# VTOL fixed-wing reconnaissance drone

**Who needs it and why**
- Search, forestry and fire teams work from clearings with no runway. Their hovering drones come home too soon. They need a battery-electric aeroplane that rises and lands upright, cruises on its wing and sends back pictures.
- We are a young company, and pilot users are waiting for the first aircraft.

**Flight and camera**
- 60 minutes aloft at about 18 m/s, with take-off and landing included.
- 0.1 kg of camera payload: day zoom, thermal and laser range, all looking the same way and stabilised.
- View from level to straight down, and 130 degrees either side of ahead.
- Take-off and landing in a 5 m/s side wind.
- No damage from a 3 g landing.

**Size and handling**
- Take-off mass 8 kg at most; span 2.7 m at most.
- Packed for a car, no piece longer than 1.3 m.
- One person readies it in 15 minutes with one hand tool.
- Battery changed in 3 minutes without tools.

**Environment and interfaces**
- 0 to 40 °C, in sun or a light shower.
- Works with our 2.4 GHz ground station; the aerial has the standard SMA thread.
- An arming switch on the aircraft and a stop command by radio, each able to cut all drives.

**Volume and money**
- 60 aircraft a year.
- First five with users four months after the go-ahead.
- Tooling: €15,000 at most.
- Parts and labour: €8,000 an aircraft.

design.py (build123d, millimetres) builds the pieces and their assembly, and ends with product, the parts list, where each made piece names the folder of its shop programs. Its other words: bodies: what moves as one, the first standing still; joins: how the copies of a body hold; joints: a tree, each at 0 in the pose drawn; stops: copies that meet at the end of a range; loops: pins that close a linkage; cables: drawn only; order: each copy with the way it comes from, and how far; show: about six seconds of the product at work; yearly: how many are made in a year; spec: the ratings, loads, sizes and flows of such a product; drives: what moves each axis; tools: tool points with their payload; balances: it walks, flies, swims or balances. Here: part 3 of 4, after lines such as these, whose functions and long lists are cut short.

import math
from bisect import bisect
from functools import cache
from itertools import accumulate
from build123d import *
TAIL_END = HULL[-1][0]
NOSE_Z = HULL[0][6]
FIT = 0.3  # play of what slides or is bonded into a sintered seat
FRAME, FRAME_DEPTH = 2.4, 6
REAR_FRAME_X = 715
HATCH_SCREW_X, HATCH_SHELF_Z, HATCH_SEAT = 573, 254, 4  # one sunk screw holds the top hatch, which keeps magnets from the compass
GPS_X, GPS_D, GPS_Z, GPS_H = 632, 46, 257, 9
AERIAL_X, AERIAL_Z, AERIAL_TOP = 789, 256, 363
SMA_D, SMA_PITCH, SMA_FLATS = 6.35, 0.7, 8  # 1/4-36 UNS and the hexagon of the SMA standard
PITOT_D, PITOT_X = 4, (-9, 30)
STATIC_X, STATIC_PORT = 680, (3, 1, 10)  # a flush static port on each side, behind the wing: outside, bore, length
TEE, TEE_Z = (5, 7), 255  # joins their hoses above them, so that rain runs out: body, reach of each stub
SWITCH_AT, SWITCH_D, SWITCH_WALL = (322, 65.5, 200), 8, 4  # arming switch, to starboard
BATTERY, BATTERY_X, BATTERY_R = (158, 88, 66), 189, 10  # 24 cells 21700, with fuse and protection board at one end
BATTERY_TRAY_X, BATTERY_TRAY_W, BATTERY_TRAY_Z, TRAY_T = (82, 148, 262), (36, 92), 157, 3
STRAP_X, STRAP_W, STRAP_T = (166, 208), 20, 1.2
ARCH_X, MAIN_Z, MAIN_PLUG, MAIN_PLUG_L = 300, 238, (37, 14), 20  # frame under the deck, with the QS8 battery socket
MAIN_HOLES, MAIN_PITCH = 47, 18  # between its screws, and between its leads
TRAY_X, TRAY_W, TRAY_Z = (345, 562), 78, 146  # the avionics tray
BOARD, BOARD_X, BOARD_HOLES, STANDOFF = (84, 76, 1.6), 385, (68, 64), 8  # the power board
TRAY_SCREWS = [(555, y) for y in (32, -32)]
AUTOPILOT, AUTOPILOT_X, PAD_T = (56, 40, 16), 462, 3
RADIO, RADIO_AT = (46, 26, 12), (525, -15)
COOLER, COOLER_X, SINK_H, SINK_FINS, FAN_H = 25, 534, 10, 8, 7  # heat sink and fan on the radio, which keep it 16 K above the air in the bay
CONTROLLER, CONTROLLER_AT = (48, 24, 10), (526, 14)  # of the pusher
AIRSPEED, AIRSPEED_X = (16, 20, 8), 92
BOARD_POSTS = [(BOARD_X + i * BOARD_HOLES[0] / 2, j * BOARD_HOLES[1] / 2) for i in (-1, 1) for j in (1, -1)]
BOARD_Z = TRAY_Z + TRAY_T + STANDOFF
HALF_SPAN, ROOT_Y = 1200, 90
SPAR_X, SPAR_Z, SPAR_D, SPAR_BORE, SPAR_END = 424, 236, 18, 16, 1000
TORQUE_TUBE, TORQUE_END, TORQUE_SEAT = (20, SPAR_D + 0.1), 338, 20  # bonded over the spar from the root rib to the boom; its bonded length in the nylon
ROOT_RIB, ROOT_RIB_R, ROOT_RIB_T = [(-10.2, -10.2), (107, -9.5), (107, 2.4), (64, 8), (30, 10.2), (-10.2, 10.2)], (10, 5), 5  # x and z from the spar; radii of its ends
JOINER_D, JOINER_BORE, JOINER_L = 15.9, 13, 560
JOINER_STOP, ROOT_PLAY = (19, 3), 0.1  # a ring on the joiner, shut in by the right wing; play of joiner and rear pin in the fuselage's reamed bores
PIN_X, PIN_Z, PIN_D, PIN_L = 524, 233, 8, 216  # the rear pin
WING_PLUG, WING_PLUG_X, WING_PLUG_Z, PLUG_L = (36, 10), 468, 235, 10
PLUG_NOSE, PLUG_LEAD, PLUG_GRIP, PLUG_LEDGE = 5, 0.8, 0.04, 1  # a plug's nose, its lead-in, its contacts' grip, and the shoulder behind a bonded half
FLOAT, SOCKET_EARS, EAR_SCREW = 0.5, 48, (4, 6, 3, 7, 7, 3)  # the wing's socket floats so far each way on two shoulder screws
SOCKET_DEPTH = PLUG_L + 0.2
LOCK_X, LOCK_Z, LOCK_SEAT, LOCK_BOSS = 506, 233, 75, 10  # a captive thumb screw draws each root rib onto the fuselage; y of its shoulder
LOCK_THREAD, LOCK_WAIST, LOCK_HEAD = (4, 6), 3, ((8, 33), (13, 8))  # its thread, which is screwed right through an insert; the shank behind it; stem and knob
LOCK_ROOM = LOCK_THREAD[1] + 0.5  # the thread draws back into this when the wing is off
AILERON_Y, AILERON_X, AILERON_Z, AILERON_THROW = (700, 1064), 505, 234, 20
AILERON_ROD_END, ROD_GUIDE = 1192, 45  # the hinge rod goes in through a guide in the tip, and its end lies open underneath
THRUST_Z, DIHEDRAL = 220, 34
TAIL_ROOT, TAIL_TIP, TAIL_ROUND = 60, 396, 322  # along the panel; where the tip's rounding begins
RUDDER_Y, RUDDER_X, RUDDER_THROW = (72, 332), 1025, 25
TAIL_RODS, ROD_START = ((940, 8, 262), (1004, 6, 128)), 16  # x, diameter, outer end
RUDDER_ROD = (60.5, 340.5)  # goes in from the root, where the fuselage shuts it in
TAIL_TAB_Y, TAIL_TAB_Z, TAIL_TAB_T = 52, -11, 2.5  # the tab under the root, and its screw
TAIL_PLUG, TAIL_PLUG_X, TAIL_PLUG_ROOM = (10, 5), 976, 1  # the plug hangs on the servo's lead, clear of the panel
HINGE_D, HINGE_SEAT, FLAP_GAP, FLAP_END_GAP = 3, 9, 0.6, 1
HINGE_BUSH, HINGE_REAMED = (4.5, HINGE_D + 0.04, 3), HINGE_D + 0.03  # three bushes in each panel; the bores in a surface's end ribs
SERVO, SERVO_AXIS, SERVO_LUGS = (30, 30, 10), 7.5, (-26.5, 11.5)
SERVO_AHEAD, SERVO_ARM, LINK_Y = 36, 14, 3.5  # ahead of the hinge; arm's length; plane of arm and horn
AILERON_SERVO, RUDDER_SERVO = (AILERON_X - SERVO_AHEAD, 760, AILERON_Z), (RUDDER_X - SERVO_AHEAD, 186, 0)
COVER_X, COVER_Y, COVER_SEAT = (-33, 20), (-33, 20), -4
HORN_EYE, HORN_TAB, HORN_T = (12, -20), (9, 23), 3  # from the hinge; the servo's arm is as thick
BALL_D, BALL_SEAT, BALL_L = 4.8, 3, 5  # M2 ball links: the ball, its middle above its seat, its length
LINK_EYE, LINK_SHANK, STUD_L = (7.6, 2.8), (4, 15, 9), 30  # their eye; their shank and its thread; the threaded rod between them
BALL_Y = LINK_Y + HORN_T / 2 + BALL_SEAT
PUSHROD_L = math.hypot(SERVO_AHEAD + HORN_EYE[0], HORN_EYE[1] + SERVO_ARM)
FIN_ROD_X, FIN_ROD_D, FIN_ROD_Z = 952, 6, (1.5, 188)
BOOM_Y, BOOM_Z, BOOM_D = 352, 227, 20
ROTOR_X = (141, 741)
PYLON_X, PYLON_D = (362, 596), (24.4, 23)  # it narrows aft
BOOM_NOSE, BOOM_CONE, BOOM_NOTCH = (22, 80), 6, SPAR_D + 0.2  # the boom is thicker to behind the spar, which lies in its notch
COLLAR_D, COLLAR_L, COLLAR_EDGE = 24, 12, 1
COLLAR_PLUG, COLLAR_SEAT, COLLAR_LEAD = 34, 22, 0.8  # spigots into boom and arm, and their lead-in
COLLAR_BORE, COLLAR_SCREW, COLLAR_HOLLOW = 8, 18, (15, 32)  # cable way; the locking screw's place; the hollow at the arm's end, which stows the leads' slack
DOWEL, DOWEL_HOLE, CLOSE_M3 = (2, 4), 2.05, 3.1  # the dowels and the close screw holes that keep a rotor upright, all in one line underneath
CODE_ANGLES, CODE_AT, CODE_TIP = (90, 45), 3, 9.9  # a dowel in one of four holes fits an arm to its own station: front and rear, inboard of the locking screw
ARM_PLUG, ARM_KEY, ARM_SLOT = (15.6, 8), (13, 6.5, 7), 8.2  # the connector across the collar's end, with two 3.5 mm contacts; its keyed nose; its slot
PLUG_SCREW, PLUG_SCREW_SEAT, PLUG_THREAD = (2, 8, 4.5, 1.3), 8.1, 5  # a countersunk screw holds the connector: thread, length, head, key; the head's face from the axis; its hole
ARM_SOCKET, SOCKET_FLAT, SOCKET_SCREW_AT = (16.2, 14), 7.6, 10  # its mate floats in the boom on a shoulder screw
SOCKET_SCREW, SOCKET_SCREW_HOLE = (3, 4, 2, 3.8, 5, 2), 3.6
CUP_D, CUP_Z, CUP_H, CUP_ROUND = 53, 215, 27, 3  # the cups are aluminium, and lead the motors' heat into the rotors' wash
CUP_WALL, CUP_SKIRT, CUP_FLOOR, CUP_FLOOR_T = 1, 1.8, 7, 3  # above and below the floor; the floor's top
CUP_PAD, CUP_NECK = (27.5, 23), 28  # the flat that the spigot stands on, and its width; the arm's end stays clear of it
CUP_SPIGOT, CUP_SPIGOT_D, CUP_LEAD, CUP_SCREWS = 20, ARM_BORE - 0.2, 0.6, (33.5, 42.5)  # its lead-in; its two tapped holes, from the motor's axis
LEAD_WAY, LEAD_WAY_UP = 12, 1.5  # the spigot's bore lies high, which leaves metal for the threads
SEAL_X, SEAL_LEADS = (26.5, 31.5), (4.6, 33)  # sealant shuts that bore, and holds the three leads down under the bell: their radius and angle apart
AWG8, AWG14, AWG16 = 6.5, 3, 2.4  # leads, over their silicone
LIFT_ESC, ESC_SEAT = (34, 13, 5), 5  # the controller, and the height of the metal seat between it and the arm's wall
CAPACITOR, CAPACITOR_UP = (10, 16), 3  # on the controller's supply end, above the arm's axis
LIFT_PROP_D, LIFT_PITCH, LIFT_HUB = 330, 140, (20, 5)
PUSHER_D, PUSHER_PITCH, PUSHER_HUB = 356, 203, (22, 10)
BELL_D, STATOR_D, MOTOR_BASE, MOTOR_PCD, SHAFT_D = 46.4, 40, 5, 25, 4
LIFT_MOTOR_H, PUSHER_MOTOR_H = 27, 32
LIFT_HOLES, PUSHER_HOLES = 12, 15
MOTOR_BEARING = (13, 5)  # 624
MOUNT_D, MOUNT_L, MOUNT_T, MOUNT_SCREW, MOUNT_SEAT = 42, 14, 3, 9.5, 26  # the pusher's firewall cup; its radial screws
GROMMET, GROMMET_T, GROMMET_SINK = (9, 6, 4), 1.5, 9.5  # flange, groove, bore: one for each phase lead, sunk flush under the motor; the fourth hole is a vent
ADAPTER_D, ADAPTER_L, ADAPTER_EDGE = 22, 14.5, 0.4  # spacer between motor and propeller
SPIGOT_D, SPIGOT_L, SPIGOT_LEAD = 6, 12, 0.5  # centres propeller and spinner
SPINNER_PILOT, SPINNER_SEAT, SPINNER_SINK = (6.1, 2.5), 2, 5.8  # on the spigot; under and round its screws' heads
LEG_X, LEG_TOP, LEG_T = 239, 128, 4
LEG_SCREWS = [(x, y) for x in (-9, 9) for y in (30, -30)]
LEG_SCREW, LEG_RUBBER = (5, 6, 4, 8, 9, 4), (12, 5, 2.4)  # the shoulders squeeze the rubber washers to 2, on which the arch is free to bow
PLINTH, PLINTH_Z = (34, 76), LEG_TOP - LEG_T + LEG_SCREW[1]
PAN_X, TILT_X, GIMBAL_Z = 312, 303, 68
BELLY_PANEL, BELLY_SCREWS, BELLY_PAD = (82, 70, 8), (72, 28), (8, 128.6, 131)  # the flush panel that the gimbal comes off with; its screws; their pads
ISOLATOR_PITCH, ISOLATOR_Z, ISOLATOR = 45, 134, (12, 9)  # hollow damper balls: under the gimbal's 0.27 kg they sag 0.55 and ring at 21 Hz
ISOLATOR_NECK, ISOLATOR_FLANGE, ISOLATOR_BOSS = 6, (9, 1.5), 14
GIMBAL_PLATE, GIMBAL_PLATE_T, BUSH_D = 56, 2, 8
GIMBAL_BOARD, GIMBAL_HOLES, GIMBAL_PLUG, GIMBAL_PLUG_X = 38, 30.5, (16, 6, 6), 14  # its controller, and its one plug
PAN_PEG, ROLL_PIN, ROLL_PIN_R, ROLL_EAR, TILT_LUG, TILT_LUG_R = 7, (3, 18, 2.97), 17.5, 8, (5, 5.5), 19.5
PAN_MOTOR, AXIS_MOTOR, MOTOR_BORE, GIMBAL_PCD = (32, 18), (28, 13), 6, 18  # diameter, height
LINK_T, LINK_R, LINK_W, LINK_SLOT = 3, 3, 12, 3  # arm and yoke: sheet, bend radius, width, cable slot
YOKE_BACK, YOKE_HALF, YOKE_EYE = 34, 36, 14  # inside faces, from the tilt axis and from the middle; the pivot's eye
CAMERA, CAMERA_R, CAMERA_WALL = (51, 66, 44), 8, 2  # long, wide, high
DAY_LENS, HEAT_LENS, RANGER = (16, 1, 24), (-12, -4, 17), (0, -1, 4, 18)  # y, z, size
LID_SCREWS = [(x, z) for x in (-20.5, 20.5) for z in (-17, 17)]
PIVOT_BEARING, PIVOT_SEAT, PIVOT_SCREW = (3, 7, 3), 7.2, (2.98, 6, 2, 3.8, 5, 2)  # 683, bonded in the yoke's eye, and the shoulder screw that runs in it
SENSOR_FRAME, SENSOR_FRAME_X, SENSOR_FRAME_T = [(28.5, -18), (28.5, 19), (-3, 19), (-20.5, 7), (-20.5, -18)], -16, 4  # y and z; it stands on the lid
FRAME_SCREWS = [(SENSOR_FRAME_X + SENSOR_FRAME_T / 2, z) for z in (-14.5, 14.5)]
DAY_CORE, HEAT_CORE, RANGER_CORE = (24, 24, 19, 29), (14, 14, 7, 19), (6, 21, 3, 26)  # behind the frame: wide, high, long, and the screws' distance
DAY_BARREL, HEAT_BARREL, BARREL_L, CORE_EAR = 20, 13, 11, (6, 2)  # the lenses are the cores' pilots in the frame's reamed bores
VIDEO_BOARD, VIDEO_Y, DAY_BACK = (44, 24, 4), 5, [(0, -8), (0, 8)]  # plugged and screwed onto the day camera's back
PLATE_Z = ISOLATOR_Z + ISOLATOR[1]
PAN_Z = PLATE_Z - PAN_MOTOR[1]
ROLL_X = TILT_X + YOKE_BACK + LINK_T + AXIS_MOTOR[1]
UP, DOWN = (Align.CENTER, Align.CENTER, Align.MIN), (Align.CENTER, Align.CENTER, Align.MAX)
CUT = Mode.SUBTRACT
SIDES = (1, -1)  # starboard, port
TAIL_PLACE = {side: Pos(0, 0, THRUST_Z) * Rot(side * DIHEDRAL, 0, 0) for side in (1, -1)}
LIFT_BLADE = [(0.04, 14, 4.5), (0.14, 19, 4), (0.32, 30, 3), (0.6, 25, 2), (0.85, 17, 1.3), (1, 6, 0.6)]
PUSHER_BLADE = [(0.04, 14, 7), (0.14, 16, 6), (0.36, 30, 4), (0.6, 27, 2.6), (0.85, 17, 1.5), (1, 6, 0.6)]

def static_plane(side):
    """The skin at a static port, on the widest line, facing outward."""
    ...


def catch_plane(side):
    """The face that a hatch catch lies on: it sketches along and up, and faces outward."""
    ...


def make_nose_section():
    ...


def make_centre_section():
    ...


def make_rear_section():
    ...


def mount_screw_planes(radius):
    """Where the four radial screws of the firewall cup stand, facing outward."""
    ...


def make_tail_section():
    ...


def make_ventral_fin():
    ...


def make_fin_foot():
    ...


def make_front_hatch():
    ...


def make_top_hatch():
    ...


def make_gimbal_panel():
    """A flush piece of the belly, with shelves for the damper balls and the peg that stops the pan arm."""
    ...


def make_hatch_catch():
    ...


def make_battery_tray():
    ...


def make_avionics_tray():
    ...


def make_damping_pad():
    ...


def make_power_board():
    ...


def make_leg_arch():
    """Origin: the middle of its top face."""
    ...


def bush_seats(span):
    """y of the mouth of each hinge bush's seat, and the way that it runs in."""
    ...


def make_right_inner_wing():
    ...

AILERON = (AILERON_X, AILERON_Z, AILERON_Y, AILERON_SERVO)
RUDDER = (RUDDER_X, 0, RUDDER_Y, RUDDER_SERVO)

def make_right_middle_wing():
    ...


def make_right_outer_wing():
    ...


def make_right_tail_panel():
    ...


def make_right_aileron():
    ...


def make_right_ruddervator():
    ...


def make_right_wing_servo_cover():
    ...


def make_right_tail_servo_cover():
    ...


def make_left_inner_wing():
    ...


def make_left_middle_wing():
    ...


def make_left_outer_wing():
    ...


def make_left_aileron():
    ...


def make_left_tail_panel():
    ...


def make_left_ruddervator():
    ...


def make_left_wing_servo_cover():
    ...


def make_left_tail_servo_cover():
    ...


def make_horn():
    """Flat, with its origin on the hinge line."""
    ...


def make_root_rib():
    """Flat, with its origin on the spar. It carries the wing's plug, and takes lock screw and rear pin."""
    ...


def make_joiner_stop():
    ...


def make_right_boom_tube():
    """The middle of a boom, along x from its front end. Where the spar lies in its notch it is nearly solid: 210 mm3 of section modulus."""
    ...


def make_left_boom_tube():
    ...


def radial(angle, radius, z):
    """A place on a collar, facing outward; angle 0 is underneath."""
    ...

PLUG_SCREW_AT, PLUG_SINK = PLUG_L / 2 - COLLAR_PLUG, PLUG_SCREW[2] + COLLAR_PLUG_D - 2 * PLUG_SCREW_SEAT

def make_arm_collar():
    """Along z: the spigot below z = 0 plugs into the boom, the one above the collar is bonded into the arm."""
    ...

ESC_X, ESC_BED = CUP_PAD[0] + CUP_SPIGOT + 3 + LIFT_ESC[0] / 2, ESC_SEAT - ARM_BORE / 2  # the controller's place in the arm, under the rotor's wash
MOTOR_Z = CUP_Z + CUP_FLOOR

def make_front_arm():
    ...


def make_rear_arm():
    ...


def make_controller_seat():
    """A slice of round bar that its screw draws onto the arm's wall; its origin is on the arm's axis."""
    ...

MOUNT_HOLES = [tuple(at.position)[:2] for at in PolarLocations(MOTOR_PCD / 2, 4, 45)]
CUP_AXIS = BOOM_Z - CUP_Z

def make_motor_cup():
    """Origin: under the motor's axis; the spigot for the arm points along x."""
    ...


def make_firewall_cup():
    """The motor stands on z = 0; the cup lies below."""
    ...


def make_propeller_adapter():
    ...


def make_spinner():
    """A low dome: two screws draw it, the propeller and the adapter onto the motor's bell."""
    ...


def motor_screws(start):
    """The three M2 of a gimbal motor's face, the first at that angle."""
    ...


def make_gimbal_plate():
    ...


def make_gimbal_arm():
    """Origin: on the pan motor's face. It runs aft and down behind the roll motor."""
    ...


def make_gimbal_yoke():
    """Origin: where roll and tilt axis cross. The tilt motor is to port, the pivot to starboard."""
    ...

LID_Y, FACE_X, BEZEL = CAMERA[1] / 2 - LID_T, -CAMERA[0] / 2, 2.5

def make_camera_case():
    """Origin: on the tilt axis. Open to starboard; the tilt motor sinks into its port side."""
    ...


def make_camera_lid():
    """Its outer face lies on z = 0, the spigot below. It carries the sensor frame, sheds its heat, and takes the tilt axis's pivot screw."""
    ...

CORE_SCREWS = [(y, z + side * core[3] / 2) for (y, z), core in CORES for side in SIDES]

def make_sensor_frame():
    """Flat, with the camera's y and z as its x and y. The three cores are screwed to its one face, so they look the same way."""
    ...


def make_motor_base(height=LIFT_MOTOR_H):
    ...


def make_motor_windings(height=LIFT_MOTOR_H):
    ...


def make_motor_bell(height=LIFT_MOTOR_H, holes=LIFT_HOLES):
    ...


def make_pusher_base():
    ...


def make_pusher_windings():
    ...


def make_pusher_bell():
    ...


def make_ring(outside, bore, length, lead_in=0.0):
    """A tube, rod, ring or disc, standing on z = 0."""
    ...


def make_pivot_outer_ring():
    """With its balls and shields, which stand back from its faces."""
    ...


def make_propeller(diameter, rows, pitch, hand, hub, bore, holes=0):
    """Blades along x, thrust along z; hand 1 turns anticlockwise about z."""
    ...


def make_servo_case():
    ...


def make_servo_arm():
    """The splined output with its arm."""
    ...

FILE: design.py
def make_link_ball():
    """Origin: its middle; it stands on its neck."""
    with BuildPart() as ball:
        Sphere(BALL_D / 2)
        split(bisect_by=Plane.XY.offset(BALL_L - BALL_SEAT), keep=Keep.BOTTOM)
        Cylinder(1.7, BALL_SEAT, align=DOWN)
        Hole(1.05)
    return ball.part


def make_link_eye():
    """Round its ball, with the shank along x."""
    d, long, thread = LINK_SHANK
    with BuildPart() as eye:
        Cylinder(LINK_EYE[0] / 2, LINK_EYE[1])
        with Locations(Plane.YZ.offset(long)):
            Cylinder(d / 2, long - LINK_EYE[0] / 2 + 0.8, align=DOWN)
            Hole(1, thread)
        Sphere(BALL_D / 2 + 0.01, mode=CUT)
    return eye.part


def make_stud():
    """The pushrod: M2 threaded rod, below z = 0."""
    with BuildPart() as stud:
        Cylinder(1, STUD_L, align=DOWN)
    return stud.part


def make_gimbal_stator(d, high):
    """Its mounting face lies on z = 0; the encoder sits in the foot, the coils on the hollow shaft."""
    with BuildPart() as stator:
        Cylinder(d / 2, 4, align=UP)
        Cylinder(d / 2 - 2.6, high - 4.4, align=UP)
        Cylinder(MOTOR_BORE / 2 + 1.5, high - 0.4, align=UP)
        Hole(MOTOR_BORE / 2)
        with Locations(*motor_screws(180)):
            Cylinder(1, 3.6, align=UP, mode=CUT)
    return stator.part


def make_gimbal_rotor(d, high):
    with BuildPart() as rotor:
        with Locations((0, 0, 4.4)):
            Cylinder(d / 2, high - 4.4, align=UP)
            Cylinder(d / 2 - 2.3, high - 8.4, align=UP, mode=CUT)
        Hole(MOTOR_BORE / 2 + 1.55)
        with Locations((0, 0, high)), Locations(*motor_screws(180)):
            Hole(1, 3.6)
    return rotor.part


def make_unit(long, wide, high, radius=1.5):
    """A cased or sleeved electronic unit, standing on z = 0."""
    with BuildPart() as unit:
        with BuildSketch():
            RectangleRounded(long, wide, radius)
        extrude(amount=high)
        chamfer(unit.edges().group_by(Axis.Z)[-1], min(radius / 2, high / 4))
    return unit.part


def make_flight_controller():
    long, wide, high = AUTOPILOT
    with BuildPart() as unit:
        add(make_unit(long, wide, high, 3))
        with Locations((0, 0, high)), GridLocations(11, 24, 4, 2):
            Box(8, 4, 3, align=DOWN, mode=CUT)  # keyed sockets
    return unit.part


def make_radio_sink():
    with BuildPart() as sink:
        Box(COOLER, COOLER, SINK_H, align=UP)
        with Locations((0, 0, SINK_H)), GridLocations(0, (COOLER - 1) / (SINK_FINS - 1), 1, SINK_FINS - 1):
            Box(COOLER, (COOLER - SINK_FINS) / (SINK_FINS - 1), SINK_H - 2, align=DOWN, mode=CUT)
    return sink.part


def make_radio_fan():
    """Its frame, and its hub on four struts; the impeller is left out."""
    with BuildPart() as fan:
        with BuildSketch():
            RectangleRounded(COOLER, COOLER, 2)
            Circle(COOLER / 2 - 0.8, mode=CUT)
            Circle(COOLER / 4)
        extrude(amount=FAN_H)
        with PolarLocations(0, 2, 45, 180):
            Box(COOLER, 1.5, 1, align=UP)
    return fan.part


def make_pusher_controller():
    long, wide, high = CONTROLLER
    with BuildPart() as unit:
        add(make_unit(long, wide, high))
        with Locations((0, 0, high)), GridLocations(0, 3.4, 1, 6):
            Box(long - 8, 2, 3, align=DOWN, mode=CUT)  # between the heat sink's fins
    return unit.part


GIMBAL_SOCKET = Pos(GIMBAL_PLUG_X, 0, 1.6 + GIMBAL_PLUG[2]) * Rot(0, 0, 90)


def make_gimbal_controller():
    with BuildPart() as board:
        add(make_unit(GIMBAL_BOARD, GIMBAL_BOARD, 1.6, 0.4))
        with GridLocations(GIMBAL_HOLES, GIMBAL_HOLES, 2, 2):
            Hole(1.6)
        with Locations((0, 0, 1.6)):
            Box(10, 10, 1.5, align=UP)
            with Locations((-12, 0)), GridLocations(0, 8, 1, 3):
                Box(6, 6, 1.2, align=UP)  # a driver for each motor
        with Locations(GIMBAL_SOCKET):
            add(make_socket(*GIMBAL_PLUG))
        Box(6, 10, 2, align=DOWN)
    return board.part


def make_core(core, barrel=0.0, back=()):
    """A sensor whose two ears bear on z = 0, with its body above and its lens below; back lists the tapped holes in its back."""
    wide, high, long, screws = core
    with BuildPart() as sensor:
        Box(wide, high, long, align=UP)
        with BuildSketch():
            SlotCenterToCenter(screws, CORE_EAR[0] - 1, rotation=90)
            with GridLocations(0, screws, 1, 2):
                Circle(1.1, mode=CUT)
        extrude(amount=CORE_EAR[1])
        if barrel:
            Cylinder(barrel / 2 - 0.015, BARREL_L, align=DOWN)
            with Locations((0, 0, -BARREL_L)):
                Cylinder(barrel / 2 - 2, 1, align=UP, mode=CUT)
        else:
            Box(wide - 1, high - 1, BARREL_L, align=DOWN)
        for x, y in back:
            with Locations((x, y, long)):
                Hole(1, 5)
    return sensor.part


def make_video_board():
    with BuildPart() as board:
        with Locations((VIDEO_Y, DAY_LENS[1])):
            add(make_unit(*VIDEO_BOARD, 1))
        with Locations(DAY_LENS[:2]), Locations(*DAY_BACK):
            Hole(1.1)
    return board.part


def make_battery():
    with BuildPart() as pack:
        Box(*BATTERY, align=UP)
        fillet(pack.edges().filter_by(Axis.X).group_by(Axis.Z)[-1], BATTERY_R)
        chamfer(pack.edges().filter_by(Axis.X).group_by(Axis.Z)[0], 3)
        chamfer(pack.faces().sort_by(Axis.X)[0].edges() + pack.faces().sort_by(Axis.X)[-1].edges(), 2)
    return pack.part


def make_strap():
    """Round battery and tray; origin on the tray's top."""
    with BuildPart() as strap:
        with BuildSketch(Plane.YZ):
            with BuildSketch(mode=Mode.PRIVATE) as inside:
                with Locations((0, (BATTERY[2] - TRAY_T) / 2)):
                    Rectangle(BATTERY[1], BATTERY[2] + TRAY_T)
                fillet(inside.vertices().group_by(Axis.Y)[-1], BATTERY_R)
            add(offset(inside.sketch, STRAP_T, mode=Mode.PRIVATE))
            add(inside.sketch, mode=CUT)
        extrude(amount=STRAP_W / 2, both=True)
    return strap.part


def plug_nose(wide, high, long=PLUG_NOSE):
    """A keyed nose below z = 0, with its lead-in."""
    with BuildPart() as nose:
        with BuildSketch():
            Trapezoid(wide, high, 80)
        extrude(amount=-long)
        chamfer(nose.edges().group_by(Axis.Z)[0], PLUG_LEAD)
    return nose.part


def make_socket(wide, high, length=PLUG_L):
    """Its mouth lies on z = 0, its body below; the mouth is keyed."""
    with BuildPart() as socket:
        with BuildSketch():
            RectangleRounded(wide, high, 1.5)
        extrude(amount=-length)
        add(plug_nose(wide - 1.9, high - 1.9, PLUG_NOSE + 0.5), mode=CUT)
    return socket.part


def make_plug(wide, high, length=PLUG_L):
    with BuildPart() as plug:
        with BuildSketch():
            RectangleRounded(wide, high, 1.5)
        extrude(amount=length)
        add(plug_nose(wide - 1.9 + PLUG_GRIP, high - 1.9 + PLUG_GRIP))
    return plug.part


def make_wing_socket():
    with BuildPart() as socket:
        add(make_socket(*WING_PLUG))
        with BuildSketch(Plane.XY.offset(-PLUG_L)):
            SlotCenterToCenter(SOCKET_EARS, EAR_SCREW[4])
            Rectangle(WING_PLUG[0] - 1, WING_PLUG[1], mode=CUT)
            with GridLocations(SOCKET_EARS, 0, 2, 1):
                Circle(EAR_SCREW[0] / 2 + FLOAT, mode=CUT)
        extrude(amount=EAR_SCREW[1] - 0.4)
    return socket.part


def make_arm_socket():
    with BuildPart() as socket:
        Cylinder(ARM_SOCKET[0] / 2, ARM_SOCKET[1], align=DOWN)
        add(plug_nose(*ARM_KEY[:2], ARM_KEY[2] + 0.5), rotation=(0, 0, 90), mode=CUT)
        with Locations(radial(0, SOCKET_FLAT, -SOCKET_SCREW_AT)):
            Cylinder(SOCKET_SCREW[4] / 2, 1, align=UP, mode=CUT)
            Cylinder(SOCKET_SCREW[2] / 2, SOCKET_SCREW[3] + 1, align=DOWN, mode=CUT)
    return socket.part


def make_arm_plug():
    with BuildPart() as plug:
        with BuildSketch():
            RectangleRounded(*ARM_PLUG, 3, rotation=90)
        extrude(amount=PLUG_L)
        add(plug_nose(ARM_KEY[0] + PLUG_GRIP, ARM_KEY[1] + PLUG_GRIP, ARM_KEY[2]), rotation=(0, 0, 90))
        with Locations(radial(0, ARM_PLUG[1] / 2, PLUG_L / 2)):
            Hole(PLUG_SCREW[0] / 2, PLUG_THREAD)
    return plug.part


SEAL_HOLES = [tuple(at.position)[:2] for at in PolarLocations(SEAL_LEADS[0], 3, 270 - SEAL_LEADS[1], 2 * SEAL_LEADS[1], endpoint=True)]


def make_lead_seal():
    with BuildPart() as seal:
        Cylinder(LEAD_WAY / 2 - 0.02, SEAL_X[1] - SEAL_X[0], align=UP)
        with Locations(*SEAL_HOLES):
            Hole(AWG16 / 2 + 0.02)
    return seal.part


def make_battery_socket():
    with BuildPart() as socket:
        add(make_socket(*MAIN_PLUG, MAIN_PLUG_L))
        with BuildSketch(Plane.XY.offset(-2)):
            SlotCenterToCenter(MAIN_HOLES, 8)
            Rectangle(MAIN_PLUG[0] - 1, MAIN_PLUG[1], mode=CUT)
            with GridLocations(MAIN_HOLES, 0, 2, 1):
                Circle(1.6, mode=CUT)
        extrude(amount=2)
    return socket.part


def make_hose_tee():
    """Its back lies on z = 0; two stubs stand along y, one along z."""
    body, reach = TEE
    with BuildPart() as tee:
        Box(body, body, body, align=UP)
        with Locations((0, 0, body / 2)):
            for radius, mode in ((STATIC_PORT[0] / 2, Mode.ADD), (STATIC_PORT[1] / 2, CUT)):
                Cylinder(radius, 2 * reach, rotation=(90, 0, 0), mode=mode)
                Cylinder(radius - 0.1, reach, align=UP, mode=mode)
    return tee.part


def make_gps_antenna():
    with BuildPart() as puck:
        Cylinder(GPS_D / 2, GPS_H, align=UP)
        fillet(puck.edges().sort_by(Axis.Z)[-1], 2.5)
    return puck.part


def make_aerial_socket():
    """SMA bulkhead socket; its flange bears on z = 0."""
    with BuildPart() as socket:
        with BuildSketch():
            RegularPolygon(SMA_FLATS / 2, 6, major_radius=False)
        extrude(amount=-8)
        Cylinder(SMA_D / 2, 11, align=UP)
    return socket.part


def make_nut(d, flats, high=2):
    with BuildPart() as nut:
        with BuildSketch():
            RegularPolygon(flats / 2, 6, major_radius=False)
            Circle(d / 2, mode=CUT)
        extrude(amount=high)
    return nut.part


def make_aerial():
    high = AERIAL_TOP - AERIAL_Z - 2
    with BuildPart() as aerial:
        with BuildSketch(Plane.XZ) as side:
            Polygon((0, 0), (5.4, 0), (5.2, 38), (3.6, 54), (3.2, high), (0, high), align=None)
            fillet(side.vertices().group_by(Axis.Y)[-1].sort_by(Axis.X)[-1], 2)
        revolve(axis=Axis.Z)
        Cylinder(SMA_D / 2, 7, align=UP, mode=CUT)
    return aerial.part


def make_arming_switch():
    with BuildPart() as switch:
        Cylinder(SWITCH_D / 2, 12, align=DOWN)
        Cylinder(5.5, 1.5, align=UP)
        Cylinder(3, 2.5, align=UP)
    return switch.part


def make_isolator():
    """A hollow ball with a groove at each end; the ball stands on z = 0."""
    (d, high), (flange, lip), neck = ISOLATOR, ISOLATOR_FLANGE, ISOLATOR_NECK / 2
    with BuildPart() as isolator:
        with BuildSketch(Plane.XZ):
            with BuildLine():
                end = Polyline((neck - 1, 1), (neck - 1, -GIMBAL_PLATE_T - lip), (flange / 2, -GIMBAL_PLATE_T - lip), (flange / 2, -GIMBAL_PLATE_T),
                               (neck, -GIMBAL_PLATE_T), (neck, 0), (flange / 2, 0))
                mirror(end, about=Plane.XZ.offset(-high / 2))
                ThreePointArc((flange / 2, 0), (d / 2, high / 2), (flange / 2, high))
                ThreePointArc((neck - 1, 1), (d / 2 - 1, high / 2), (neck - 1, high - 1))
            make_face()
        revolve(axis=Axis.Z)
    return isolator.part


def make_grommet():
    """The panel lies under z = 0."""
    flange, groove, bore = GROMMET
    with BuildPart() as grommet:
        with Locations((0, 0, -GROMMET_T / 2)):
            with Locations((0, 0, GROMMET_T), (0, 0, -GROMMET_T)):
                Cylinder(flange / 2, GROMMET_T)
            fillet(grommet.edges().filter_by(GeomType.CIRCLE), 0.6)
            Cylinder(groove / 2, GROMMET_T)
            Hole(bore / 2)
    return grommet.part


def make_cable_bush():
    """Its flange bears on z = 0."""
    with BuildPart() as bush:
        Cylinder(BUSH_D / 2 + 1.5, 1, align=UP)
        Cylinder(BUSH_D / 2, GIMBAL_PLATE_T, align=DOWN)
        Hole(MOTOR_BORE / 2 - 0.5)
    return bush.part


def make_standoff(stud):
    with BuildPart() as standoff:
        with BuildSketch():
            RegularPolygon(2.75, 6, major_radius=False)
        extrude(amount=STANDOFF)
        Cylinder(1.5, stud, align=DOWN)
        with Locations((0, 0, STANDOFF)):
            Hole(1.5, 6)
    return standoff.part


def make_screw(d, length, head, high, key=0.0, domed=True):
    """A button, pan or cap screw; without a key it has a cross recess."""
    with BuildPart() as screw:
        Cylinder(head / 2, high, align=UP)
        fillet(screw.edges().sort_by(Axis.Z)[-1], high * (0.75 if domed else 0.1))
        Cylinder(d / 2, length, align=DOWN)
        chamfer(screw.edges().sort_by(Axis.Z)[0], 0.12 * d)
        with BuildSketch(Plane.XY.offset(high)):
            if key:
                RegularPolygon(key / 2, 6, major_radius=False)
            else:
                with PolarLocations(0, 2, 0, 180):
                    Rectangle(d, d / 4)
        extrude(amount=-0.6 * high, mode=CUT)
    return screw.part


def make_countersunk_screw(d, length, head, key):
    """The face of its head lies on z = 0."""
    with BuildPart() as screw:
        Cylinder(d / 2, length, align=DOWN)
        Cone(d / 2, head / 2, (head - d) / 2, align=DOWN)
        with BuildSketch():
            RegularPolygon(key / 2, 6, major_radius=False)
        extrude(amount=-0.4 * d, mode=CUT)
    return screw.part


LOCK_L = ROOT_Y + ROOT_RIB_T - LOCK_SEAT


def make_lock_screw():
    """Its stem bears on z = 0."""
    (d, thread), ((stem, reach), (knob, high)) = LOCK_THREAD, LOCK_HEAD
    with BuildPart() as screw:
        with Locations((0, 0, -LOCK_L)):
            Cylinder(d / 2, thread, align=UP)
        chamfer(screw.edges().filter_by(GeomType.CIRCLE), 0.4)
        Cylinder(LOCK_WAIST / 2, LOCK_L, align=DOWN)
        Cylinder(stem / 2, reach, align=UP)
        with BuildSketch(Plane.XY.offset(reach)):
            Circle(knob / 2)
            with PolarLocations(knob / 2, 12):
                Circle(0.7, mode=CUT)
        extrude(amount=high)
    return screw.part


def make_shoulder_screw(shoulder, long, d, thread, head, high):
    """The shoulder's end bears on z = 0. The sizes of each such screw are listed in this order."""
    with BuildPart() as screw:
        with Locations((0, 0, long)):
            add(make_screw(d, long + thread, head, high, 0.65 * d, domed=False))
        Cylinder(shoulder / 2, long, align=UP)
    return screw.part


def make_insert(d, length):
    with BuildPart() as insert:
        Cylinder((d + 1) / 2, length, align=DOWN)
        Hole(d / 2)
    return insert.part


# ======== Places ========
def place(origin, z=(0, 0, 1), x=None):
    return Plane(origin, x_dir=x or ((0, 0, 1) if z[0] else (1, 0, 0)), z_dir=z).location


FLIP = Rot(180, 0, 0)
ROTORS = [(x, side * BOOM_Y) for x in ROTOR_X for side in SIDES]
ROTOR_NAMES = ("front right rotor", "front left rotor", "rear right rotor", "rear left rotor")
ROTOR_HANDS = (1, -1, -1, 1)  # diagonal rotors turn the same way, the front left one clockwise, so that the wings' twist under the booms helps the yaw
MOTORS = [Pos(x, y, MOTOR_Z) for x, y in ROTORS]
EIGHTH = Rot(0, 0, 45)  # turns a window of a lift motor's base to the arm
CUPS = [Pos(x, y, CUP_Z) * Rot(0, 0, 180 * (x > SPAR_X)) for x, y in ROTORS]
COLLARS = [place((x, side * BOOM_Y, BOOM_Z), (way, 0, 0), (0, 0, -1)) for x, way in zip(PYLON_X, (-1, 1)) for side in SIDES]
ARMS = [at * Pos(0, 0, CUP_AXIS) for at in CUPS]
SEALS = [at * place((SEAL_X[0], 0, LEAD_WAY_UP), (1, 0, 0), (0, 1, 0)) for at in ARMS]
ARM_CODES = [-way * side * angle for way, angle in zip((-1, 1), CODE_ANGLES) for side in SIDES]
BOOM_ENDS = [at * radial(0, d / 2, -COLLAR_SCREW) for at, d in zip(COLLARS, [BOOM_NOSE[0]] * 2 + [BOOM_D] * 2)]
PUSHER = place((TAIL_END, 0, THRUST_Z), (1, 0, 0))
PUSHER_HUB_AT = PUSHER * Pos(0, 0, PUSHER_MOTOR_H + ADAPTER_L + PUSHER_HUB[1])
QUARTER = Rot(0, 0, 90)
CAMERA_AT = Pos(TILT_X, 0, GIMBAL_Z)
GIMBAL_BALLS, GIMBAL_POSTS = ([(PAN_X + i * pitch / 2, j * pitch / 2) for i in (-1, 1) for j in SIDES] for pitch in (ISOLATOR_PITCH, GIMBAL_HOLES))
BELLY_POSTS = [(PAN_X + i * BELLY_SCREWS[0] / 2, j * BELLY_SCREWS[1] / 2) for i in (-1, 1) for j in SIDES]
GIMBAL_BOARD_AT = Pos(PAN_X, 0, PLATE_Z + GIMBAL_PLATE_T + STANDOFF)
CORE_X = SENSOR_FRAME_X + SENSOR_FRAME_T
CORE_FACE = CAMERA_AT * Plane.YZ.offset(CORE_X).location
VIDEO_FACE = CORE_FACE * Pos(0, 0, DAY_CORE[2])
PAN, TILT = place((PAN_X, 0, PLATE_Z), (0, 0, -1)), place((TILT_X, -YOKE_HALF, GIMBAL_Z), (0, 1, 0))
ROLL, ROLL_ROTOR = (place((ROLL_X, 0, GIMBAL_Z), (-1, 0, 0), x) for x in ((0, 0, 1), (0, -1, 0)))
BATTERY_Z, TRAY_TOP = BATTERY_TRAY_Z + TRAY_T, TRAY_Z + TRAY_T
COOLER_AT = Pos(COOLER_X, RADIO_AT[1], TRAY_TOP + RADIO[2])
SURFACES = [("right aileron", Location(), 1, AILERON_SERVO, AILERON_THROW), ("left aileron", Location(), -1, AILERON_SERVO, AILERON_THROW),
            ("right ruddervator", TAIL_PLACE[1], 1, RUDDER_SERVO, RUDDER_THROW), ("left ruddervator", TAIL_PLACE[-1], -1, RUDDER_SERVO, RUDDER_THROW)]
SERVOS = [(frame_ * Pos(x, side * y, z), side) for _, frame_, side, (x, y, z), _ in SURFACES]
SERVO_POSTS = [at * Pos(x, -side * SERVO[1] / 2, 0) for at, side in SERVOS for x in SERVO_LUGS]
PUSHROD_WAY = Vector(SERVO_AHEAD + HORN_EYE[0], 0, HORN_EYE[1] + SERVO_ARM).normalized()
LINKS = [at * place((x, side * BALL_Y, z), (0, side, 0), tuple(PUSHROD_WAY * way)) for at, side in SERVOS
         for x, z, way in ((0, -SERVO_ARM, 1), (SERVO_AHEAD + HORN_EYE[0], HORN_EYE[1], -1))]
BUSHES = [at * place((hinge, side * y, z), (0, side * way, 0)) for (_, at, side, _, _), (hinge, z, span, _) in zip(SURFACES, (AILERON, AILERON, RUDDER, RUDDER))
          for y, way in bush_seats(span)]
WING_PLUGS = [place((WING_PLUG_X, side * ROOT_Y, WING_PLUG_Z), (0, side, 0)) for side in SIDES]
SOCKET_POSTS = [at * Pos(side * SOCKET_EARS / 2, 0, -SOCKET_DEPTH) for at in WING_PLUGS for side in SIDES]
TAIL_PLUGS = [TAIL_PLACE[side] * place((TAIL_PLUG_X, side * TAIL_ROOT, 0), (0, side, 0)) for side in SIDES]
TAIL_TABS = [TAIL_PLACE[side] * Pos(TAIL_RODS[0][0], side * TAIL_TAB_Y, TAIL_TAB_Z) * FLIP for side in SIDES]
MAIN_AT = place((ARCH_X - 2, 0, MAIN_Z), (-1, 0, 0), (0, 1, 0))
TEE_AT = place((REAR_FRAME_X - FRAME / 2, 0, TEE_Z), (-1, 0, 0))


def spanwise(x, y, z, side):
    return place((x, side * y, z), (0, side, 0))


def face_screws(motor, depth):
    """The three screws of a gimbal motor's face, with their heads so far along its axis: negative at the stator."""
    return [motor * Pos(x, y, depth) * (FLIP if depth < 0 else Location()) for x, y in motor_screws(180)]


def servo_angle(throw):
    """How far the servo turns for a deflection of its surface."""
    a = math.radians(throw)
    x = SERVO_AHEAD + HORN_EYE[0] * math.cos(a) + HORN_EYE[1] * math.sin(a)
    z = HORN_EYE[1] * math.cos(a) - HORN_EYE[0] * math.sin(a)
    reach = math.hypot(x, z)
    spread = math.acos((reach**2 + SERVO_ARM**2 - PUSHROD_L**2) / (2 * reach * SERVO_ARM))
    return round(math.degrees(spread - math.atan2(z, x)) - 90, 1)


if __name__ == "__main__":
    here = Location()
    rotor = {hand: make_propeller(LIFT_PROP_D, LIFT_BLADE, LIFT_PITCH, hand, LIFT_HUB, SHAFT_D + 0.05, LIFT_HOLES) for hand in (1, -1)}
    m3x5, m3x6, m3x8 = (make_screw(3, length, 5.7, 1.65, 2) for length in (5, 6, 8))
    m2x5, m2x6, m2x8 = (make_screw(2, length, 4, 1.6) for length in (5, 6, 8))
    m3x30, link_screw, plug_screw = make_screw(3, 30, 5.5, 3, 2.5, domed=False), make_screw(2, 8, 3.8, 2, 1.5, domed=False), make_countersunk_screw(*PLUG_SCREW)
    leg_screw, ear_screw, float_screw = (make_shoulder_screw(*sizes) for sizes in (LEG_SCREW, EAR_SCREW, SOCKET_SCREW))
    lid_screw, socket_screw = make_screw(2.2, 9.5, 4.2, 1.8), make_screw(2.9, 9.5, 5.6, 2.2)
    insert_m2, insert_m3, long_insert_m3, insert_m4 = make_insert(2, 3), make_insert(3, 4), make_insert(3, 6), make_insert(4, 8)
    cup, collar, seat, catch, horn = make_motor_cup(), make_arm_collar(), make_controller_seat(), make_hatch_catch(), make_horn()
    base, windings, bell, bearing = make_motor_base(), make_motor_windings(), make_motor_bell(), make_ring(MOTOR_BEARING[0], SHAFT_D + 0.06, MOTOR_BEARING[1])
    servo, servo_arm, strap = make_servo_case(), make_servo_arm(), make_strap()
    root_rib, torque_tube = make_root_rib(), make_ring(*TORQUE_TUBE, TORQUE_END - ROOT_Y - ROOT_RIB_T, 0.3)
    lock_screw, lock_insert = make_lock_screw(), make_insert(*LOCK_THREAD)
    ball, eye, pushrod, hinge_bush = make_link_ball(), make_link_eye(), make_stud(), make_ring(*HINGE_BUSH, 0.2)
    lift_esc, isolator, grommet, static_port = make_unit(*LIFT_ESC), make_isolator(), make_grommet(), make_ring(*STATIC_PORT)
    spar, front_arm, rear_arm = make_ring(SPAR_D, SPAR_BORE, SPAR_END - ROOT_Y, 0.5), make_front_arm(), make_rear_arm()
    dowel, leg_rubber = make_ring(DOWEL[0], 0, DOWEL[1], 0.2), make_ring(*LEG_RUBBER)
    capacitor, lead_seal = make_ring(CAPACITOR[0], 0, CAPACITOR[1], 0.3), make_lead_seal()
    tail_rods = [make_ring(d, d - 2, end - ROD_START, 0.5) for _, d, end in TAIL_RODS]
    hinge_rods = [make_ring(HINGE_D, 0, end - start, 0.5) for start, end in ((AILERON_Y[0] - HINGE_SEAT, AILERON_ROD_END), RUDDER_ROD)]
    wing_socket, wing_plug, tail_socket, tail_plug = make_wing_socket(), make_plug(*WING_PLUG), make_socket(*TAIL_PLUG), make_plug(*TAIL_PLUG)
    arm_socket, arm_plug = make_arm_socket(), make_arm_plug()
    axis_stator, axis_rotor = make_gimbal_stator(*AXIS_MOTOR), make_gimbal_rotor(*AXIS_MOTOR)
    long_standoff, short_standoff, nut_m3 = make_standoff(7), make_standoff(5), make_nut(3, 5.5, 2.4)
    inner_x = FACE_X + CAMERA_WALL
    assembly = Compound(children=[
        here * make_centre_section(),  # Centre section-1
        here * make_nose_section(),  # Nose section-1
        here * make_rear_section(),  # Rear section-1
        here * make_tail_section(),  # Tail section-1
        here * make_ventral_fin(),  # Ventral fin-1
        here * make_fin_foot(),  # Fin foot-1
        Pos(FIN_ROD_X, 0, FIN_ROD_Z[0]) * make_ring(FIN_ROD_D, FIN_ROD_D - 2, FIN_ROD_Z[1] - FIN_ROD_Z[0], 0.5),  # Fin rod-1
        here * make_front_hatch(),  # Front hatch-1
        here * make_top_hatch(),  # Top hatch-1
        *[catch_plane(side).location * catch for side in SIDES],  # Hatch catch
        Pos(HATCH_SCREW_X, 0, HATCH_SHELF_Z) * insert_m3,  # Hatch insert-1
        Pos(HATCH_SCREW_X, 0, HATCH_SHELF_Z + HATCH_SEAT) * m3x8,  # Hatch screw-1
        Pos(LEG_X, 0, LEG_TOP) * make_leg_arch(),  # Leg arch-1
        *[Pos(LEG_X + x, y, PLINTH_Z) * FLIP * insert_m4 for x, y in LEG_SCREWS],  # Leg insert
        *[Pos(LEG_X + x, y, LEG_TOP) * leg_rubber for x, y in LEG_SCREWS],  # Leg rubber
        *[Pos(LEG_X + x, y, PLINTH_Z) * FLIP * leg_screw for x, y in LEG_SCREWS],  # Leg screw
        Pos(0, 0, BATTERY_TRAY_Z) * make_battery_tray(),  # Battery tray-1
        Pos(BATTERY_X, 0, BATTERY_Z) * make_battery(),  # Battery-1
        *[Pos(x, 0, BATTERY_Z) * strap for x in STRAP_X],  # Battery strap
        MAIN_AT * make_battery_socket(),  # Battery socket-1
        MAIN_AT * make_plug(*MAIN_PLUG, MAIN_PLUG_L),  # Battery plug-1
        *[MAIN_AT * Pos(side * MAIN_HOLES / 2, 0, 0) * socket_screw for side in SIDES],  # Socket screw
        place((PITOT_X[0], 0, NOSE_Z), (1, 0, 0)) * make_ring(PITOT_D, 1.5, PITOT_X[1] - PITOT_X[0]),  # Pitot tube-1
        *[static_plane(side).location * FLIP * static_port for side in SIDES],  # Static port
        TEE_AT * make_hose_tee(),  # Hose tee-1
        Pos(AIRSPEED_X, 0, BATTERY_Z) * make_unit(*AIRSPEED),  # Airspeed sensor-1
        Pos(0, 0, TRAY_Z) * make_avionics_tray(),  # Avionics tray-1
        *[Pos(x, y, TRAY_Z) * insert_m3 for x, y in BOARD_POSTS + TRAY_SCREWS],  # Tray insert
        *[Pos(x, y, TRAY_TOP) * m3x8 for x, y in TRAY_SCREWS],  # Tray screw
        *[Pos(x, y, TRAY_TOP) * long_standoff for x, y in BOARD_POSTS],  # Board standoff
        Pos(BOARD_X, 0, BOARD_Z) * make_power_board(),  # Power board-1
        *[Pos(x, y, BOARD_Z + BOARD[2]) * m3x6 for x, y in BOARD_POSTS],  # Board screw
        Pos(AUTOPILOT_X, 0, TRAY_TOP) * make_damping_pad(),  # Damping pad-1
        Pos(AUTOPILOT_X, 0, TRAY_TOP + PAD_T) * make_flight_controller(),  # Flight controller-1
        Pos(*RADIO_AT, TRAY_TOP) * make_unit(*RADIO),  # Radio-1
        COOLER_AT * make_radio_sink(),  # Radio sink-1
        COOLER_AT * Pos(0, 0, SINK_H) * make_radio_fan(),  # Radio fan-1
        Pos(*CONTROLLER_AT, TRAY_TOP) * make_pusher_controller(),  # Pusher controller-1
        place(SWITCH_AT, (0, 1, 0)) * make_arming_switch(),  # Arming switch-1
        place(SWITCH_AT, (0, 1, 0)) * Pos(0, 0, -SWITCH_WALL - 2) * make_nut(SWITCH_D, 10),  # Switch nut-1
        Pos(GPS_X, 0, GPS_Z) * make_gps_antenna(),  # Satellite antenna-1
        Pos(AERIAL_X, 0, AERIAL_Z - 3) * make_aerial_socket(),  # Aerial socket-1
        Pos(AERIAL_X, 0, AERIAL_Z) * make_nut(SMA_D, SMA_FLATS),  # Aerial nut-1
        Pos(AERIAL_X, 0, AERIAL_Z + 2) * make_aerial(),  # Aerial-1
        spanwise(SPAR_X, -JOINER_L / 2, SPAR_Z, 1) * make_ring(JOINER_D, JOINER_BORE, JOINER_L, 1),  # Wing joiner-1
        spanwise(SPAR_X, ROOT_Y - JOINER_STOP[1] - FIT / 2, SPAR_Z, 1) * make_joiner_stop(),  # Joiner stop-1
        spanwise(PIN_X, -PIN_L / 2, PIN_Z, 1) * make_ring(PIN_D, PIN_D - 2, PIN_L, 0.8),  # Rear pin-1
        *[at * wing_socket for at in WING_PLUGS],  # Wing socket
        *[at * long_insert_m3 for at in SOCKET_POSTS],  # Wing socket insert
        *[at * ear_screw for at in SOCKET_POSTS],  # Wing socket screw
        *[at * wing_plug for at in WING_PLUGS],  # Wing plug
        here * make_right_inner_wing(),  # Right inner wing-1
        here * make_right_middle_wing(),  # Right middle wing-1
        here * make_right_outer_wing(),  # Right outer wing-1
        here * make_right_aileron(),  # Right aileron-1
        here * make_right_wing_servo_cover(),  # Right wing servo cover-1
        here * make_left_inner_wing(),  # Left inner wing-1
        here * make_left_middle_wing(),  # Left middle wing-1
        here * make_left_outer_wing(),  # Left outer wing-1
        here * make_left_aileron(),  # Left aileron-1
        here * make_left_wing_servo_cover(),  # Left wing servo cover-1

        *[spanwise(SPAR_X, ROOT_Y, SPAR_Z, side) * spar for side in SIDES],  # Spar
        *[spanwise(AILERON_X, AILERON_Y[0] - HINGE_SEAT, AILERON_Z, side) * hinge_rods[0] for side in SIDES],  # Aileron hinge rod
        *[spanwise(SPAR_X, ROOT_Y + ROOT_RIB_T, SPAR_Z, side) * torque_tube for side in SIDES],  # Torque tube
        *[Pos(SPAR_X, side * (ROOT_Y + ROOT_RIB_T / 2) + ROOT_RIB_T / 2, SPAR_Z) * Rot(90, 0, 0) * root_rib for side in SIDES],  # Root rib
        *[spanwise(LOCK_X, ROOT_Y - LOCK_ROOM, LOCK_Z, side) * lock_insert for side in SIDES],  # Lock insert
        *[spanwise(LOCK_X, LOCK_SEAT, LOCK_Z, side) * FLIP * lock_screw for side in SIDES],  # Lock screw
        TAIL_PLACE[1] * make_right_tail_panel(),  # Right tail panel-1
        TAIL_PLACE[1] * make_right_ruddervator(),  # Right ruddervator-1
        TAIL_PLACE[1] * make_right_tail_servo_cover(),  # Right tail servo cover-1
        TAIL_PLACE[-1] * make_left_tail_panel(),  # Left tail panel-1
        TAIL_PLACE[-1] * make_left_ruddervator(),  # Left ruddervator-1
        TAIL_PLACE[-1] * make_left_tail_servo_cover(),  # Left tail servo cover-1
        *[TAIL_PLACE[side] * spanwise(TAIL_RODS[0][0], ROD_START, 0, side) * tail_rods[0] for side in SIDES],  # Tail spar
        *[TAIL_PLACE[side] * spanwise(TAIL_RODS[1][0], ROD_START, 0, side) * tail_rods[1] for side in SIDES],  # Tail pin
        *[TAIL_PLACE[side] * spanwise(RUDDER_X, RUDDER_ROD[0], 0, side) * hinge_rods[1] for side in SIDES],  # Ruddervator hinge rod
        *[at * tail_socket for at in TAIL_PLUGS],  # Tail socket
        *[at * tail_plug for at in TAIL_PLUGS],  # Tail plug
        *[at * insert_m3 for at in TAIL_TABS],  # Tail insert
        *[at * Pos(0, 0, TAIL_TAB_T) * m3x6 for at in TAIL_TABS],  # Tail screw
        *[at * Rot(90 - 90 * side, 0, 0) * servo for at, side in SERVOS],  # Servo
        *[at * Rot(0, 0, 90 - 90 * side) * servo_arm for at, side in SERVOS],  # Servo arm
        *[at * ball for at in LINKS],  # Link ball
        *[at * eye for at in LINKS],  # Link eye
        *[at * Pos(0, 0, BALL_L - BALL_SEAT) * link_screw for at in LINKS],  # Link screw
        *[at * place(((PUSHROD_L + STUD_L) / 2, 0, 0), (1, 0, 0)) * pushrod for at in LINKS[::2]],  # Pushrod
        *[at * hinge_bush for at in BUSHES],  # Hinge bush
        *[at * Pos(SERVO_AHEAD, side * LINK_Y + HORN_T / 2, 0) * Rot(90, 0, 0) * horn for at, side in SERVOS],  # Horn
        *[at * Pos(0, 0, 1) * FLIP * insert_m2 for at in SERVO_POSTS],  # Servo insert
        *[at * Pos(0, 0, COVER_SEAT) * FLIP * m2x8 for at in SERVO_POSTS],  # Servo screw
        Pos(PYLON_X[0], BOOM_Y, BOOM_Z) * make_right_boom_tube(),  # Right boom tube-1
        Pos(PYLON_X[0], -BOOM_Y, BOOM_Z) * make_left_boom_tube(),  # Left boom tube-1
        *[at * collar for at in COLLARS],  # Arm collar
        *[at * m3x6 for at in BOOM_ENDS],  # Collar screw
        *[at * radial(angle, CODE_TIP - DOWEL[1], -CODE_AT) * dowel for at, angle in zip(COLLARS, ARM_CODES)],  # Code pin
        *[at * radial(0, BOOM_D / 2 - DOWEL[1], COLLAR_L + COLLAR_SEAT / 2) * dowel for at in COLLARS],  # Collar dowel
        *[at * Pos(0, 0, -COLLAR_PLUG) * arm_socket for at in COLLARS],  # Arm socket
        *[at * radial(0, SOCKET_FLAT, -COLLAR_PLUG - SOCKET_SCREW_AT) * float_screw for at in COLLARS],  # Arm socket screw
        *[at * Pos(0, 0, -COLLAR_PLUG) * arm_plug for at in COLLARS],  # Arm plug
        *[at * radial(0, PLUG_SCREW_SEAT, PLUG_SCREW_AT) * plug_screw for at in COLLARS],  # Arm plug screw
        *[at * Pos(CUP_NECK, 0, 0) * front_arm for at in ARMS[:2]],  # Front arm
        *[at * Pos(CUP_NECK, 0, 0) * rear_arm for at in ARMS[2:]],  # Rear arm
        *[at * cup for at in CUPS],  # Motor cup
        *[at * lead_seal for at in SEALS],  # Lead seal
        *[at * Pos(x, 0, -BOOM_D / 2) * FLIP * m3x5 for at in ARMS for x in CUP_SCREWS],  # Cup screw
        *[at * Pos(ESC_X, 0, 0) * seat for at in ARMS],  # Controller seat
        *[at * Pos(ESC_X, 0, -BOOM_D / 2) * FLIP * m3x5 for at in ARMS],  # Seat screw
        *[at * Pos(ESC_X, 0, ESC_BED) * lift_esc for at in ARMS],  # Lift controller
        *[at * place((ESC_X + LIFT_ESC[0] / 2, 0, CAPACITOR_UP), (1, 0, 0)) * capacitor for at in ARMS],  # Lift capacitor
        *[at * EIGHTH * base for at in MOTORS],  # Lift motor base
        *[at * windings for at in MOTORS],  # Lift motor windings
        *[at * Pos(0, 0, z) * bearing for at in MOTORS for z in (0, LIFT_MOTOR_H - 10)],  # Lift motor bearing
        *[at * QUARTER * bell for at in MOTORS],  # Lift motor bell
        *[at * Pos(x, y, -CUP_FLOOR_T) * FLIP * m3x8 for at in MOTORS for x, y in MOUNT_HOLES],  # Motor screw
        *[at * Pos(0, 0, LIFT_MOTOR_H) * rotor[1] for at, hand in zip(MOTORS, ROTOR_HANDS) if hand > 0],  # Anticlockwise rotor
        *[at * Pos(0, 0, LIFT_MOTOR_H) * rotor[-1] for at, hand in zip(MOTORS, ROTOR_HANDS) if hand < 0],  # Clockwise rotor
        *[at * Pos(0, side * LIFT_HOLES / 2, LIFT_MOTOR_H + LIFT_HUB[1]) * m3x8 for at in MOTORS for side in SIDES],  # Rotor screw
        PUSHER * make_firewall_cup(),  # Firewall cup-1
        *[PUSHER * Pos(x, y, GROMMET_T - MOUNT_T) * grommet for x, y in MOUNT_HOLES[1:]],  # Firewall bush
        *[plane.location * m3x8 for plane in mount_screw_planes(MOUNT_SEAT)],  # Firewall screw
        PUSHER * make_pusher_base(),  # Pusher motor base-1
        PUSHER * make_pusher_windings(),  # Pusher motor windings-1
        *[PUSHER * Pos(0, 0, z) * bearing for z in (0, PUSHER_MOTOR_H - 10)],  # Pusher motor bearing
        PUSHER * QUARTER * make_pusher_bell(),  # Pusher motor bell-1
        *[PUSHER * Rot(0, 0, 90 * k) * Pos(MOTOR_PCD / 2, 0, -MOUNT_T) * FLIP * m3x8 for k in range(4)],  # Pusher screw
        PUSHER * Pos(0, 0, PUSHER_MOTOR_H) * QUARTER * make_propeller_adapter(),  # Propeller adapter-1
        PUSHER_HUB_AT * FLIP * make_propeller(PUSHER_D, PUSHER_BLADE, PUSHER_PITCH, 1, PUSHER_HUB, SPIGOT_D + 0.1, PUSHER_HOLES),  # Pusher propeller-1
        PUSHER_HUB_AT * QUARTER * make_spinner(),  # Spinner-1
        *[PUSHER_HUB_AT * Pos(0, side * PUSHER_HOLES / 2, SPINNER_SEAT) * m3x30 for side in SIDES],  # Propeller screw
        here * make_gimbal_panel(),  # Gimbal panel-1
        *[Pos(x, y, BELLY_PAD[2]) * FLIP * insert_m3 for x, y in BELLY_POSTS],  # Panel insert
        *[Pos(x, y, BELLY_PAD[1]) * FLIP * m3x6 for x, y in BELLY_POSTS],  # Panel screw
        *[Pos(x, y, ISOLATOR_Z) * isolator for x, y in GIMBAL_BALLS],  # Isolator
        Pos(PAN_X, 0, PLATE_Z) * make_gimbal_plate(),  # Gimbal plate-1
        Pos(PAN_X, 0, PLATE_Z + GIMBAL_PLATE_T) * make_cable_bush(),  # Cable bush-1
        *[Pos(x, y, PLATE_Z + GIMBAL_PLATE_T) * short_standoff for x, y in GIMBAL_POSTS],  # Gimbal standoff
        *[Pos(x, y, PLATE_Z) * FLIP * nut_m3 for x, y in GIMBAL_POSTS],  # Standoff nut
        GIMBAL_BOARD_AT * make_gimbal_controller(),  # Gimbal controller-1
        GIMBAL_BOARD_AT * GIMBAL_SOCKET * make_plug(*GIMBAL_PLUG),  # Gimbal plug-1
        *[Pos(x, y, PLATE_Z + GIMBAL_PLATE_T + STANDOFF + 1.6) * m3x6 for x, y in GIMBAL_POSTS],  # Controller screw
        PAN * make_gimbal_stator(*PAN_MOTOR),  # Pan stator-1
        PAN * make_gimbal_rotor(*PAN_MOTOR),  # Pan rotor-1
        *[at * m2x5 for at in face_screws(PAN, -GIMBAL_PLATE_T)],  # Pan screw
        Pos(PAN_X, 0, PAN_Z) * make_gimbal_arm(),  # Gimbal arm-1
        *[at * m2x6 for at in face_screws(PAN, PAN_MOTOR[1] + LINK_T) + face_screws(ROLL, -LINK_T)],  # Arm screw
        ROLL * Pos(-ROLL_PIN_R, 0, -LINK_T) * make_ring(ROLL_PIN[0], 0, ROLL_PIN[1], 0.3),  # Roll stop pin-1
        ROLL * axis_stator,  # Roll stator-1
        ROLL_ROTOR * axis_rotor,  # Roll rotor-1
        CAMERA_AT * make_gimbal_yoke(),  # Gimbal yoke-1
        *[at * m2x6 for at in face_screws(ROLL_ROTOR, AXIS_MOTOR[1] + LINK_T) + face_screws(TILT, -LINK_T)],  # Yoke screw
        TILT * axis_stator,  # Tilt stator-1
        TILT * axis_rotor,  # Tilt rotor-1
        CAMERA_AT * make_camera_case(),  # Camera case-1
        *[at * m2x5 for at in face_screws(TILT, AXIS_MOTOR[1] + CAMERA_WALL)],  # Camera screw
        CAMERA_AT * spanwise(0, CAMERA[1] / 2, 0, 1) * make_camera_lid(),  # Camera lid-1
        *[CAMERA_AT * spanwise(x, CAMERA[1] / 2, z, 1) * lid_screw for x, z in LID_SCREWS],  # Lid screw
        CAMERA_AT * spanwise(0, YOKE_HALF, 0, 1) * make_pivot_outer_ring(),  # Pivot outer ring-1
        CAMERA_AT * spanwise(0, YOKE_HALF, 0, 1) * make_ring(4.3, PIVOT_BEARING[0], PIVOT_BEARING[2]),  # Pivot inner ring-1
        CAMERA_AT * spanwise(0, CAMERA[1] / 2, 0, 1) * make_shoulder_screw(*PIVOT_SCREW),  # Pivot screw-1
        CORE_FACE * Pos(0, 0, -SENSOR_FRAME_T) * make_sensor_frame(),  # Sensor frame-1
        *[CAMERA_AT * spanwise(x, CAMERA[1] / 2, z, 1) * m2x8 for x, z in FRAME_SCREWS],  # Frame screw
        CORE_FACE * Pos(*DAY_LENS[:2]) * make_core(DAY_CORE, DAY_BARREL, DAY_BACK),  # Day camera-1
        CORE_FACE * Pos(*HEAT_LENS[:2]) * make_core(HEAT_CORE, HEAT_BARREL),  # Thermal camera-1
        CORE_FACE * Pos(*RANGER[:2]) * make_core(RANGER_CORE),  # Rangefinder-1
        *[CORE_FACE * Pos(y, z, CORE_EAR[1]) * m2x6 for y, z in CORE_SCREWS],  # Core screw
        VIDEO_FACE * make_video_board(),  # Video board-1
        *[VIDEO_FACE * Pos(*DAY_LENS[:2]) * Pos(y, z, VIDEO_BOARD[2]) * m2x8 for y, z in DAY_BACK],  # Video screw
        CAMERA_AT * place((FACE_X, *DAY_LENS[:2]), (-1, 0, 0)) * make_ring(DAY_LENS[2] - 3, 0, 1.5),  # Day window-1
        CAMERA_AT * place((FACE_X, *HEAT_LENS[:2]), (-1, 0, 0)) * make_ring(HEAT_LENS[2] - 3, 0, 1.5),  # Thermal window-1
        CAMERA_AT * place((inner_x, *RANGER[:2]), (-1, 0, 0)) * make_unit(RANGER[3], RANGER[2], CAMERA_WALL),  # Rangefinder window-1
    ])


# ======== Product ========
def copies(name, *numbers):
    """Name-1 to Name-n, or the copies with the numbers given."""
    return [f"{name}-{k}" for k in (numbers if len(numbers) > 1 else range(1, numbers[0] + 1))]


def batch(name, k, size):
    """The k-th set of so many copies, counted from 1."""
    return [f"{name}-{(k - 1) * size + i + 1}" for i in range(size)]


def point(at, *local):
    return [round(v, 3) for v in (at * Pos(*local)).position]


def way(at, *local):
    return [round(v, 5) for v in (at * Pos(*local)).position - at.position]


def tapped(d, pitch, spots, z0, z1, male=False):
    return [{"male": male, "d": d, "pitch": pitch, "from": [x, y, z0], "to": [x, y, z1]} for x, y in spots]


def made(name, material, finish, **more):
    return {name: {"folder": name.lower().replace(" ", "_"), "material": material, "finish": finish, **more}}


def bought(name, what, material=None, finish=None, grams=None, **more):
    return {name: {"bought": what, **({"material": material, "finish": finish, "grams": grams} if material else {}), **more}}


def put(names, source=None, travel=None, **more):
    return {"put": [names] if isinstance(names, str) else names, **({"from": list(source), "travel": travel} if source else {}), **more}


def lead(d, finish, *corners, body="airframe", radius=4.0):
    """A cable along straights that meet in bends of so many diameters; a name among the corners changes the body."""
    spots = []
    for corner in corners:
        if isinstance(corner, str):
            body = corner
        else:
            spots.append((body, Vector(corner)))
    runs = [(b[1] - a[1]).normalized() for a, b in zip(spots, spots[1:])]
    through = [(*spots[0], runs[0])]
    for (on, at), before, after in zip(spots[1:], runs, runs[1:]):
        cut = radius * d * math.tan(math.radians(before.get_angle(after)) / 2)
        through += [(on, at - before * cut, before), (on, at + after * cut, after)] if cut > 0.05 else [(on, at, after)]
    through.append((*spots[-1], runs[-1]))
    return {"d": d, "finish": finish, "through": [[on, [round(v, 2) for v in at], [round(v, 4) for v in run]] for on, at, run in through]}


WHITE, GREY, BLACK, DARK = "white paint", "#d4d5d8 paint", "black anodised", "#4b4744 paint"
ALLOY, HARD_ALLOY, SHEET = "aluminium 6061-T6", "aluminium 7075-T6", "aluminium 5052-H32"
CARBON = "carbon fibre epoxy"
LIFT_MOTOR = "brushless outrunner motor 4012, 620 KV, 80 milliohm, 39 A, 32 N on 13 x 5.5 at 19 V, two 624 bearings"
LIFT_CONTROLLER = "brushless speed controller 6S 50 A, potted, with bare heat spreader and a low-ESR capacitor 470 uF 35 V"
RADIO_COOLER = "heat sink 25 x 25 x 10 with fan 12 V 0.6 W, 4 K/W"
